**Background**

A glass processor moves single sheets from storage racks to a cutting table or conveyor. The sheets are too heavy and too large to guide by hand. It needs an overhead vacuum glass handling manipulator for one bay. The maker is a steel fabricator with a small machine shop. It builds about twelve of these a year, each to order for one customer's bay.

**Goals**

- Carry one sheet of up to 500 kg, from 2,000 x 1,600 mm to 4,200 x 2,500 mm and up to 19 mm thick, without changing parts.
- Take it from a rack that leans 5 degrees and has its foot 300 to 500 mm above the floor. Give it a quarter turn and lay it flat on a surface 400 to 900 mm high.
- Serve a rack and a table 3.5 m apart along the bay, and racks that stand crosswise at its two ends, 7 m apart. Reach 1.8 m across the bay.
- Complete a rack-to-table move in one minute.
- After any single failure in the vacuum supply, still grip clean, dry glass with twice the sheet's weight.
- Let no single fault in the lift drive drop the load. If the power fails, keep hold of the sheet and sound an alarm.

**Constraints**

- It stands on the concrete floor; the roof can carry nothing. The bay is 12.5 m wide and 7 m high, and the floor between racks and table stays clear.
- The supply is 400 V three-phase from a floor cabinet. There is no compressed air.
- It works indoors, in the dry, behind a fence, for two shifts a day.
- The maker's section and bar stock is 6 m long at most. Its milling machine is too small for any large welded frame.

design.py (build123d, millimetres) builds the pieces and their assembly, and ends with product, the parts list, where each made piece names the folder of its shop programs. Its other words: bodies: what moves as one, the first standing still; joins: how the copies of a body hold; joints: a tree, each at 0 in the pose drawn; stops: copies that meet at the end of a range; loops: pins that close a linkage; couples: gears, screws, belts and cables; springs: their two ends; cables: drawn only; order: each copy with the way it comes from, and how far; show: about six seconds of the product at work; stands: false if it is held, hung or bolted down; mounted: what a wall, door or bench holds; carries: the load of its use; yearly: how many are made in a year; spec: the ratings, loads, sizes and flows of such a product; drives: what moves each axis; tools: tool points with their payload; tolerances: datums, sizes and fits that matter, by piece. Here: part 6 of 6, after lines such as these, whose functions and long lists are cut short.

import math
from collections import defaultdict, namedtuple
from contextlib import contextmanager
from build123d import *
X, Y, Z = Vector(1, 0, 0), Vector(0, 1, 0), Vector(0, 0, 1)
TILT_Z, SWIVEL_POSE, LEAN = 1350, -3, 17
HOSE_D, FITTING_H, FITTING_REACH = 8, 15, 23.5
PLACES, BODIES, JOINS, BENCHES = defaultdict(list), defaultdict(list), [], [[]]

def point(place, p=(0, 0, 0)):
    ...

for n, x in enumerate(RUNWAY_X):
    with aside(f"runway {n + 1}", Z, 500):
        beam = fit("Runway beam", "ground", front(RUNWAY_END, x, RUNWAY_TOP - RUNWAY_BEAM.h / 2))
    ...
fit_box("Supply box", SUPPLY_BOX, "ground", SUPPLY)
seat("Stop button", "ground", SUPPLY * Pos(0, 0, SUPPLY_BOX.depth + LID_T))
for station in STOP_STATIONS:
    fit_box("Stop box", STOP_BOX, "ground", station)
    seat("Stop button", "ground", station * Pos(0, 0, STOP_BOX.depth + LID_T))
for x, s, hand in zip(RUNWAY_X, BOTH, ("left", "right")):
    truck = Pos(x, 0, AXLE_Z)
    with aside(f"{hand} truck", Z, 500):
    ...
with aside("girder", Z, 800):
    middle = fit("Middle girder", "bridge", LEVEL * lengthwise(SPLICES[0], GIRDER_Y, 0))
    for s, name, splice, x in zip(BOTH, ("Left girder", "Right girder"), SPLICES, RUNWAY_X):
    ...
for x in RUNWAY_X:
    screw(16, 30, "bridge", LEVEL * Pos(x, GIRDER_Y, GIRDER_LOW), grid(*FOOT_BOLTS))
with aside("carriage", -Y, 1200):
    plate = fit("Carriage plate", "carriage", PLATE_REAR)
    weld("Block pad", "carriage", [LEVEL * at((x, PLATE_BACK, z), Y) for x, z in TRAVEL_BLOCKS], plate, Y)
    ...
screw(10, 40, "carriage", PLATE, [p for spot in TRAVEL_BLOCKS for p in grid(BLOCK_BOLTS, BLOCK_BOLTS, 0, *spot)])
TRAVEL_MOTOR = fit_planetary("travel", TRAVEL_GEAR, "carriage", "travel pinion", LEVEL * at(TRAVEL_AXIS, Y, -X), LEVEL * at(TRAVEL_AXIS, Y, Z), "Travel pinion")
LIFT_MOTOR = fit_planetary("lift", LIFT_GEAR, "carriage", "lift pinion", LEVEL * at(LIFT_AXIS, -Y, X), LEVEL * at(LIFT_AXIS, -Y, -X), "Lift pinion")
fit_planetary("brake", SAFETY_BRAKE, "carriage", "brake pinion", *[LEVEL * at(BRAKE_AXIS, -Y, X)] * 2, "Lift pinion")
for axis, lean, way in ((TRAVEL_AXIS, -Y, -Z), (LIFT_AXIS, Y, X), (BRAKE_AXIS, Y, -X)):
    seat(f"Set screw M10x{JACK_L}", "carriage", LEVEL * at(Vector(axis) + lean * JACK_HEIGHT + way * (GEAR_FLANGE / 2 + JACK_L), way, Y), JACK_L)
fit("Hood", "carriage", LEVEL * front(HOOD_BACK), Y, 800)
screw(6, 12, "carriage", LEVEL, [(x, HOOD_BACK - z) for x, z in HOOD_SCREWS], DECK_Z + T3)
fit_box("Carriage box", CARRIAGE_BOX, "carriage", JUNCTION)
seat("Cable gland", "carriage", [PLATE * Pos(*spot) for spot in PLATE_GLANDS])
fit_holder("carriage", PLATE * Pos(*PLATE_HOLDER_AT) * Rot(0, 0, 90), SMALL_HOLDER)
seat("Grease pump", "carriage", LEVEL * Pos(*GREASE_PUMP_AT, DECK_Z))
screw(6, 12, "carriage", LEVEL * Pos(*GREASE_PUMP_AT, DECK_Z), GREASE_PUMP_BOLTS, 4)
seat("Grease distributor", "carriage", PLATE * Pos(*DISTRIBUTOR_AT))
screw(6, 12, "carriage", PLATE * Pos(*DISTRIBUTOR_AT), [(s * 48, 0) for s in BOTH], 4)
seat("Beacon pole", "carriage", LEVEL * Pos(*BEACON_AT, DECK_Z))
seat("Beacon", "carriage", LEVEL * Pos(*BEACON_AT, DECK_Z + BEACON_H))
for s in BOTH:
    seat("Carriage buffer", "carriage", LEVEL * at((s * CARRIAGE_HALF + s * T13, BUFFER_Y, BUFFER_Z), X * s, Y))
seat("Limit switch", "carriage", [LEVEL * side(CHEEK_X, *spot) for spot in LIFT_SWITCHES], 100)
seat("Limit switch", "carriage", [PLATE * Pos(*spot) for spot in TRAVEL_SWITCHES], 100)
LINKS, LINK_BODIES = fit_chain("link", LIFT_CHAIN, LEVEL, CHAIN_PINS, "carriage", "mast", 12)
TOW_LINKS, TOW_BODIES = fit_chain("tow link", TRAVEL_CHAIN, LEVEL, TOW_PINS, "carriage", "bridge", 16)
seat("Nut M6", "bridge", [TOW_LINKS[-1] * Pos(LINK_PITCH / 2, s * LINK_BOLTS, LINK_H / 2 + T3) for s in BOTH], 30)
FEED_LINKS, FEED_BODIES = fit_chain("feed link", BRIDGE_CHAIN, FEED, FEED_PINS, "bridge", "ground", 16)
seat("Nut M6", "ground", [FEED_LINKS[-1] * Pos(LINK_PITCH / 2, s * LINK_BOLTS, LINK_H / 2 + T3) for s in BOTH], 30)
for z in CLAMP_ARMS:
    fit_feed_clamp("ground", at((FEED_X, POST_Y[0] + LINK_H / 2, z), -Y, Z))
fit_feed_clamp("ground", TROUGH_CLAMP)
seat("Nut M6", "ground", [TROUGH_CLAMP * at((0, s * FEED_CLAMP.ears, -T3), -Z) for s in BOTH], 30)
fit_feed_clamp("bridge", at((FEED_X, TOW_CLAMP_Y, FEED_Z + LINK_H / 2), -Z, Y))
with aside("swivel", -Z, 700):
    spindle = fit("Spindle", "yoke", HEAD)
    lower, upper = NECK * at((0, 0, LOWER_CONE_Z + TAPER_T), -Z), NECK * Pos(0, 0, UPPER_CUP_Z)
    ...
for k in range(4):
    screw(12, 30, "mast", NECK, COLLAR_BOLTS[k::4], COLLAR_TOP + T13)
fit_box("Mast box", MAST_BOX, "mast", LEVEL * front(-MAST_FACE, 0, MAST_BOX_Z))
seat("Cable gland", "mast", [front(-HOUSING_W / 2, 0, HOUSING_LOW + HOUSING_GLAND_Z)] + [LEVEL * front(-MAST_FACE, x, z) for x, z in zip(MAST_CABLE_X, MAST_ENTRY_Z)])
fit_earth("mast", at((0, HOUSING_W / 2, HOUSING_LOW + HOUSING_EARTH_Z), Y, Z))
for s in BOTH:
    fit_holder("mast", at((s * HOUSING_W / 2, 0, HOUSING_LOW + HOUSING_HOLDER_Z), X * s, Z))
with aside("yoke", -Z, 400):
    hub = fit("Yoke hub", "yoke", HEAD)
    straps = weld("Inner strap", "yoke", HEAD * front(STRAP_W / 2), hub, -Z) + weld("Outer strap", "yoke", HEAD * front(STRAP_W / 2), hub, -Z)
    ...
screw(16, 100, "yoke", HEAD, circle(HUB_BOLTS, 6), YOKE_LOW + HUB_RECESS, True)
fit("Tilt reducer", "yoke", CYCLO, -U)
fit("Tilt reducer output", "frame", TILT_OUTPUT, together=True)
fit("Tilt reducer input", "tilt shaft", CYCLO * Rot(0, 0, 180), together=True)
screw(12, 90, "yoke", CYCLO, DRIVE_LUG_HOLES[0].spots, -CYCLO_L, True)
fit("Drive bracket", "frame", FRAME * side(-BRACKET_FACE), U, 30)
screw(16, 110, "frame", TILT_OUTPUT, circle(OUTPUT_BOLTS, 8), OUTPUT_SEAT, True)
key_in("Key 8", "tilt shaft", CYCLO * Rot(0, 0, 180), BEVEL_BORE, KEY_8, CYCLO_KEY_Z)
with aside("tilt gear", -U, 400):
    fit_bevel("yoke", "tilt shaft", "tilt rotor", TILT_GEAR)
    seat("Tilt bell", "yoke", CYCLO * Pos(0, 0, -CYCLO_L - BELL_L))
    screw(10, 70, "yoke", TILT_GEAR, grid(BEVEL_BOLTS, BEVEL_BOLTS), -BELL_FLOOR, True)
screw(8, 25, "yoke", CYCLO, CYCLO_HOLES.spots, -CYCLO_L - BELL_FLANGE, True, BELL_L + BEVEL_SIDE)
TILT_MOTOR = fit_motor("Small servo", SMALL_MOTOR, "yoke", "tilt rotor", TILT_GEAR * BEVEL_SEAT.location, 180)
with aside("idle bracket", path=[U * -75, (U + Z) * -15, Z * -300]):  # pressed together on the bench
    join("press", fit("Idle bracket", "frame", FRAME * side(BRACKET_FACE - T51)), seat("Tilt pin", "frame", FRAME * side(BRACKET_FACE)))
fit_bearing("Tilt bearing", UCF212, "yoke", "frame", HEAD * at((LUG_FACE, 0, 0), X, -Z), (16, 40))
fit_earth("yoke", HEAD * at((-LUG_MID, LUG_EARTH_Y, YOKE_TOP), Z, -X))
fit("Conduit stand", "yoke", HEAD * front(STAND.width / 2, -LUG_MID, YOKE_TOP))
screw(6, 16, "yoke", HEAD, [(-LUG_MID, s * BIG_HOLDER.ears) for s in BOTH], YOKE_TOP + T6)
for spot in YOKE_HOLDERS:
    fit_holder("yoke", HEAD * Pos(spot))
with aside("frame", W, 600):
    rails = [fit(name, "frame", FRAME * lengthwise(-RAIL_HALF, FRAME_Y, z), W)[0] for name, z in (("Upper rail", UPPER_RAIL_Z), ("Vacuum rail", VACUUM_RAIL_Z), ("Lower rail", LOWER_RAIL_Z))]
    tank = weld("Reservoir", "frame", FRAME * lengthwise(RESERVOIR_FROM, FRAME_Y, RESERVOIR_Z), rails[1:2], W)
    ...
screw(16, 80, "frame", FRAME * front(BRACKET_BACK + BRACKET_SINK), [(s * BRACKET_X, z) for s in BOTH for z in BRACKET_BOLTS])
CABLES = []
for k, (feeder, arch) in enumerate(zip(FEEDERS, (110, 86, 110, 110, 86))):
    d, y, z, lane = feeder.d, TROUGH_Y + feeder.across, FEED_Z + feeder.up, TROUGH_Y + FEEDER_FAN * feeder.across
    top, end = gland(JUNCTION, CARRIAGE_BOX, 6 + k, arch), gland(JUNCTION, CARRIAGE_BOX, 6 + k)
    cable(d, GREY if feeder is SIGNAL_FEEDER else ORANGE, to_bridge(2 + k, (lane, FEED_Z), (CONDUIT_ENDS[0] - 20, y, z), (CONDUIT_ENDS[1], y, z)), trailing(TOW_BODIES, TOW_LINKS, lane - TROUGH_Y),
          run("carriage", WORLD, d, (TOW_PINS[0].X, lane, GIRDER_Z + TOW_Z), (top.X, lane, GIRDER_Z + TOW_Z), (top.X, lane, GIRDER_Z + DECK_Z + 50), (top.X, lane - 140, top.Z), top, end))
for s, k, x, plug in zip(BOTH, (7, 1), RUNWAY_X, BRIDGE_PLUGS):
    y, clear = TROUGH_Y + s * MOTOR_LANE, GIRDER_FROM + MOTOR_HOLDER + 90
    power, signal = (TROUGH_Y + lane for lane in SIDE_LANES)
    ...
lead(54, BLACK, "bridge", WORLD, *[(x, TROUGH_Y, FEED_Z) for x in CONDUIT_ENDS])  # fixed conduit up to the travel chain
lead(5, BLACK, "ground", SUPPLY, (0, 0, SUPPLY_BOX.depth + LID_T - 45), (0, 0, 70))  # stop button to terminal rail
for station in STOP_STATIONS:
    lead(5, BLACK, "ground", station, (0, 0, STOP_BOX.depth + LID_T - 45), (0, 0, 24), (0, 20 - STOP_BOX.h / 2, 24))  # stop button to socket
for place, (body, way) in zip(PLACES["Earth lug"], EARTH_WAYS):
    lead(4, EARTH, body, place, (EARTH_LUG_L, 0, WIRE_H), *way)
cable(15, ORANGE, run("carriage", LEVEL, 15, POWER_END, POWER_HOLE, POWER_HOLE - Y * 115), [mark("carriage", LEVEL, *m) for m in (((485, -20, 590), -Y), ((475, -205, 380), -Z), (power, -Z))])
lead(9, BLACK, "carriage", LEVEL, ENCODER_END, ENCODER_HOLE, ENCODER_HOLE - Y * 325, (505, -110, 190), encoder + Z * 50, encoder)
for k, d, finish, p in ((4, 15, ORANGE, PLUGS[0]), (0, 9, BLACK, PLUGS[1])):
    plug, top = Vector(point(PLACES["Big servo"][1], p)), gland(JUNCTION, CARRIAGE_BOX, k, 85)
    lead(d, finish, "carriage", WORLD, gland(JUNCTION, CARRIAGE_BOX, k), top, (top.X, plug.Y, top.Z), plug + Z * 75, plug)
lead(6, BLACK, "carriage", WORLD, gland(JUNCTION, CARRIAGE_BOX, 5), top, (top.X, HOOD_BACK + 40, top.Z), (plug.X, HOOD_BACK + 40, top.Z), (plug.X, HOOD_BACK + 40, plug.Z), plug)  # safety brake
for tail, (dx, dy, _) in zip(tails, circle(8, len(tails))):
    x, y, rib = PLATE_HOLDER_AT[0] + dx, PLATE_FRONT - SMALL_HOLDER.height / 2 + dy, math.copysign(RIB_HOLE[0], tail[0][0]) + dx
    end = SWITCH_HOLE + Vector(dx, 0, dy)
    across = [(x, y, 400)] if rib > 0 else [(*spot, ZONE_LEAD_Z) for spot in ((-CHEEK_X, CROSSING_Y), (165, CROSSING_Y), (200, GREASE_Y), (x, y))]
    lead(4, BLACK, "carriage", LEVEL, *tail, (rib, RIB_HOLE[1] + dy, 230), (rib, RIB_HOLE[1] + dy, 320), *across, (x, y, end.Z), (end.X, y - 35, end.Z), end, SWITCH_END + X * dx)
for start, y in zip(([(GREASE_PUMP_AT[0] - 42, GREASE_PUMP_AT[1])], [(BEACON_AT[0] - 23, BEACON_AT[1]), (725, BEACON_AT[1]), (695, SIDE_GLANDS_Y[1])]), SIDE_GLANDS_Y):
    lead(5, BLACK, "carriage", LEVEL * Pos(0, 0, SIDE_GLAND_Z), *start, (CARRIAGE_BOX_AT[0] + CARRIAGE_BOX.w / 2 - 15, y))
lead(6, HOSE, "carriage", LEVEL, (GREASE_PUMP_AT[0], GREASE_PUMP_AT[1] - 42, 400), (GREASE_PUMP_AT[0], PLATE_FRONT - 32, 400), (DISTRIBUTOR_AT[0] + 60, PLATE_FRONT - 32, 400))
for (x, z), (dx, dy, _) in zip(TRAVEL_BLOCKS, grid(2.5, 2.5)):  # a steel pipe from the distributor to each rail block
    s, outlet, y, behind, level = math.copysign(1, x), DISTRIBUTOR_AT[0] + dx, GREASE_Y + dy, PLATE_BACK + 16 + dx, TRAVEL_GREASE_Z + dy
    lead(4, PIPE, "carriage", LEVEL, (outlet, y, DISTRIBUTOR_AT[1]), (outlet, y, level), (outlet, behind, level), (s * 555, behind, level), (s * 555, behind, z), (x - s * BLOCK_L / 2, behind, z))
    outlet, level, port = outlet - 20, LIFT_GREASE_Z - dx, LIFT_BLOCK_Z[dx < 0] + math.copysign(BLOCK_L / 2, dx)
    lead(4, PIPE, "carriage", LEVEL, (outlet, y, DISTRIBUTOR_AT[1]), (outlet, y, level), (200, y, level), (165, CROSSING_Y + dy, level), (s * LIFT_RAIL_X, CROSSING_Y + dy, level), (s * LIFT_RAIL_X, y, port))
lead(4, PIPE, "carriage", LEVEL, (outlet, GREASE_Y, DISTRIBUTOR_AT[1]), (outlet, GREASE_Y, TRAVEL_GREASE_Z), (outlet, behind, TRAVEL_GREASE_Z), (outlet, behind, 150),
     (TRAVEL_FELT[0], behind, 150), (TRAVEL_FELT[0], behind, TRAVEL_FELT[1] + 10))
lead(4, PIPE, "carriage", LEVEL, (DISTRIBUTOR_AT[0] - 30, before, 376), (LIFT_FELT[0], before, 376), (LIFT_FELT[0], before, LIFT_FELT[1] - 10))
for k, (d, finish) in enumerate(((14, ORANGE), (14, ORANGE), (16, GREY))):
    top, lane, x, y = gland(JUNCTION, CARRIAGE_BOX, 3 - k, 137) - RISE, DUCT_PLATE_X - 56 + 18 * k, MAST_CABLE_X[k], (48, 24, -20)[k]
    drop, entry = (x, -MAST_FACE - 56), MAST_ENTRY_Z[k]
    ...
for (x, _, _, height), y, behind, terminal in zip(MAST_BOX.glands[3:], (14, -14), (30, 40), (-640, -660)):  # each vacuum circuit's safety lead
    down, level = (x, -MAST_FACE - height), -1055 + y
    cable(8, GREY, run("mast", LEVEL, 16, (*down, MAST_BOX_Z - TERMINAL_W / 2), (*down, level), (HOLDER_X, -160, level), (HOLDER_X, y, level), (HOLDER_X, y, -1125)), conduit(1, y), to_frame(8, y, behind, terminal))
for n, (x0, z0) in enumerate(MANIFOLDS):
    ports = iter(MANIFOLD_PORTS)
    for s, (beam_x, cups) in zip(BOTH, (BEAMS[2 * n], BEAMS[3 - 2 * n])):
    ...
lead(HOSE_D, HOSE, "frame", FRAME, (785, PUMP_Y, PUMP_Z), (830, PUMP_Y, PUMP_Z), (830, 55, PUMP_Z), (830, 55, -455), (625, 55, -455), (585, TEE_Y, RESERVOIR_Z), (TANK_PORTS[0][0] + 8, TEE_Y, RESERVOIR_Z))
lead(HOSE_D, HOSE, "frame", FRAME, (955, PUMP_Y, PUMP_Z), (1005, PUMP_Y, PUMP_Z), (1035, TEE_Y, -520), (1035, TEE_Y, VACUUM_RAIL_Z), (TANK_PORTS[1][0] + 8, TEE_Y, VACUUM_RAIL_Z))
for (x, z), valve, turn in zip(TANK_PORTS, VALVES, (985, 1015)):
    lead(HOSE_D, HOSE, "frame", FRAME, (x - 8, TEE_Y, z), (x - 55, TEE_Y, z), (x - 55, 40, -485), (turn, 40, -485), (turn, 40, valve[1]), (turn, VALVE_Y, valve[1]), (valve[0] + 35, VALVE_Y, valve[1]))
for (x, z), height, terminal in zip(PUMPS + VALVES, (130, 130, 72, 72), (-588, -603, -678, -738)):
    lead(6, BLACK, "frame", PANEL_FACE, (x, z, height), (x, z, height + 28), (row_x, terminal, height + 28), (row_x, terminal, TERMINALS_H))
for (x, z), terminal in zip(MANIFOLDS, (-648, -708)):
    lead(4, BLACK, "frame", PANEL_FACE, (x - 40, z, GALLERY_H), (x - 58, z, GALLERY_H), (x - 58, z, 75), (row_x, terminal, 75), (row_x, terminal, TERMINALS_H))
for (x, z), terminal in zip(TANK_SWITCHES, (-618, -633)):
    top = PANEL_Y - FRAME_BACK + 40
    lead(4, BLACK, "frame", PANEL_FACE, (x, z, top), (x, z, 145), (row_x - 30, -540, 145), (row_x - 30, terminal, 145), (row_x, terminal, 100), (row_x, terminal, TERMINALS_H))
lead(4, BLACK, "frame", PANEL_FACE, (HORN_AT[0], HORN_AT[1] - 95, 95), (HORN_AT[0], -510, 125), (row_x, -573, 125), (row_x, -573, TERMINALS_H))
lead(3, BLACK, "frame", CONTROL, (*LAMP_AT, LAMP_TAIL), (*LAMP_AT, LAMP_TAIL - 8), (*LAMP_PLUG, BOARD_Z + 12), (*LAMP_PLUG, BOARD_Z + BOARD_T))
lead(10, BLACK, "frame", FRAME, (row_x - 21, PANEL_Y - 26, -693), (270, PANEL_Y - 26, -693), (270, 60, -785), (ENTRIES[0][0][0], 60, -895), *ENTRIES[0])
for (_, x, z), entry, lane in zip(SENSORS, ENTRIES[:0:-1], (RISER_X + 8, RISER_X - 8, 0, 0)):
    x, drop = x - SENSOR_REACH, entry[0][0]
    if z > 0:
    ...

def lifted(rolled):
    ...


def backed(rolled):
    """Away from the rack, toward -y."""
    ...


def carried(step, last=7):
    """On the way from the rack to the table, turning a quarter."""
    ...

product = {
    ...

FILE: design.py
    # Supply rails, all from the floor cabinet through the socket of the supply box:
    #   400 V three-phase and earth from six servo inverters: travel and lift 7 A rated, 21 A peak (2.5 mm2); bridge, swivel and tilt 4 A, 12 A peak (1.5 mm2)
    #   24 V brake outputs of the inverters, 1 A each, in the motor cables; each inverter has its breaker in the cabinet
    #   24 V PELV, each branch on cores of its own and fused in the cabinet: vacuum circuits 1 and 2, 4 A each (2.5 mm2); board, lamp and horn, 2 A; safety brake, 3 A (1 mm2);
    #   limit switches, 1 A; beacon and grease pump, 1 A; each position sensor and each release enable, 0.5 A
    # Earth: left runway, both trucks, carriage, mast and yoke each have an earth screw and wire; the frame carries 24 V only. The right runway is bonded to the building on site.
    # All nine cables from the supply box reach the bridge through the bridge chain, with a strain relief clamp at each of its ends.
    # Bridge motors: one orange hybrid cable each (power, brake, encoder) from the supply box, and a black lead for each truck's position sensor.
    # Four orange motor cables (travel, lift, swivel, tilt) and a grey multicore for 24 V and signals: supply box, bridge chain, conduit and travel chain to the carriage box, each in glands of its own.
    # Travel and lift motors: orange power and brake cable, black encoder cable, from the carriage box, which also takes safety brake, five limit switches, beacon and grease pump.
    # Swivel and tilt motors: one orange hybrid cable each through the lift chain. The grey cable beside them takes the 24 V branches and RS-485 to the frame's terminal row;
    # from the mast box on, each vacuum circuit's release enable and switch contact have a thin grey lead of their own.
    # Release: a valve's coil gets its plus only from its own enable, which the cabinet's safety controller gives once all axes stand at a laying-down place and no stop is pressed.
    # The enable stays on, and the cups vented, while the frame backs 60 mm off the glass at a safely limited speed: only then are the sprung cups clear and their touch valves shut.
    # The board switches the coil's minus and reads it back. So no single fault vents a circuit; the valves are open at rest.
    # Pumps: each is started by the switch on its own reservoir, wired through the terminal row and not through the board.
    # Alarm: the two manifold switches in series feed the horn's hold-off line, which the enables bridge through diodes during a release. The horn sounds from its battery
    # when either circuit falls below -72 kPa, or the supply or a wire fails. The board only reads the four vacuum switches and four glass sensors, and lights the lamp.
    # Stop: four stop buttons, each on its own socket, and the fence's door switches and light curtains open both channels of the safety controller: the axes ramp down,
    # then torque off, all brakes on, enables off. It also drops the safety brake when the lift stands, overspeeds or loses its load torque, and tests both lift brakes each shift.
    "cables": CABLES,
    "tolerances": {"together": [["Rack", strip] for strip in ("Rack strip", "Lift strip", "Lift rack strip")]},  # a strip's dowel holes are drilled and reamed through its rack, once that is set
    "order": BENCHES[0],
    "show": [
        {"move": {**backed(-0.5), "swivel": -SWIVEL_POSE}, "seconds": 0.6},
        *[{"move": {**lifted(k), **backed(k - 1)}, "seconds": 0.4 / k, "steady": True} for k in (1, 2)],
        *[{"move": {**carried(k), **backed(min(k + 1, 3))}, "seconds": 0.2, "steady": True} for k in range(1, 8)],
        {"move": {"tilt": 90 - LEAN}, "seconds": 1},
        *[{"move": lifted(k), "seconds": 0.2, "steady": True} for k in (1, 0, -1, -2, -1, 0)],
        *[{"move": {**carried(k), **backed(min(k, 3)), "tilt": 10 * k}, "seconds": 0.2, "steady": True} for k in range(6, -1, -1)],
        {"move": {"swivel": 0}, "seconds": 0.2}],
    "stands": False,
    "mounted": [f"Base plate-{k}" for k in (1, 2, 3, 4)],
    # It works inside the glass line's fence; racks, pinions and wheels run open, more than 3 m above the floor.
    # A cup's touch valve opens only on glass, so sheets of any size are held. The pumps keep -75 to -80 kPa. At the alarm's -72 kPa, with a sealed diameter of 190 and friction 0.5,
    # a cup holds 1020 N: the 17 of one circuit alone hold 3.5 times 500 kg, and a smaller sheet may weigh 52 kg for each cup that it covers in the poorer circuit.
    "spec": {"grams": 1500000 + 2000000 + 1100000,
             "volts": 400,
             "flows": [{"of": "air", "bar": 0.7, "in": point(PLACES["Cup"][1], Z * 8), "out": point(PLACES["Elbow"][0], (FITTING_REACH - 3, 0, FITTING_H)), "bore": 5}]}}
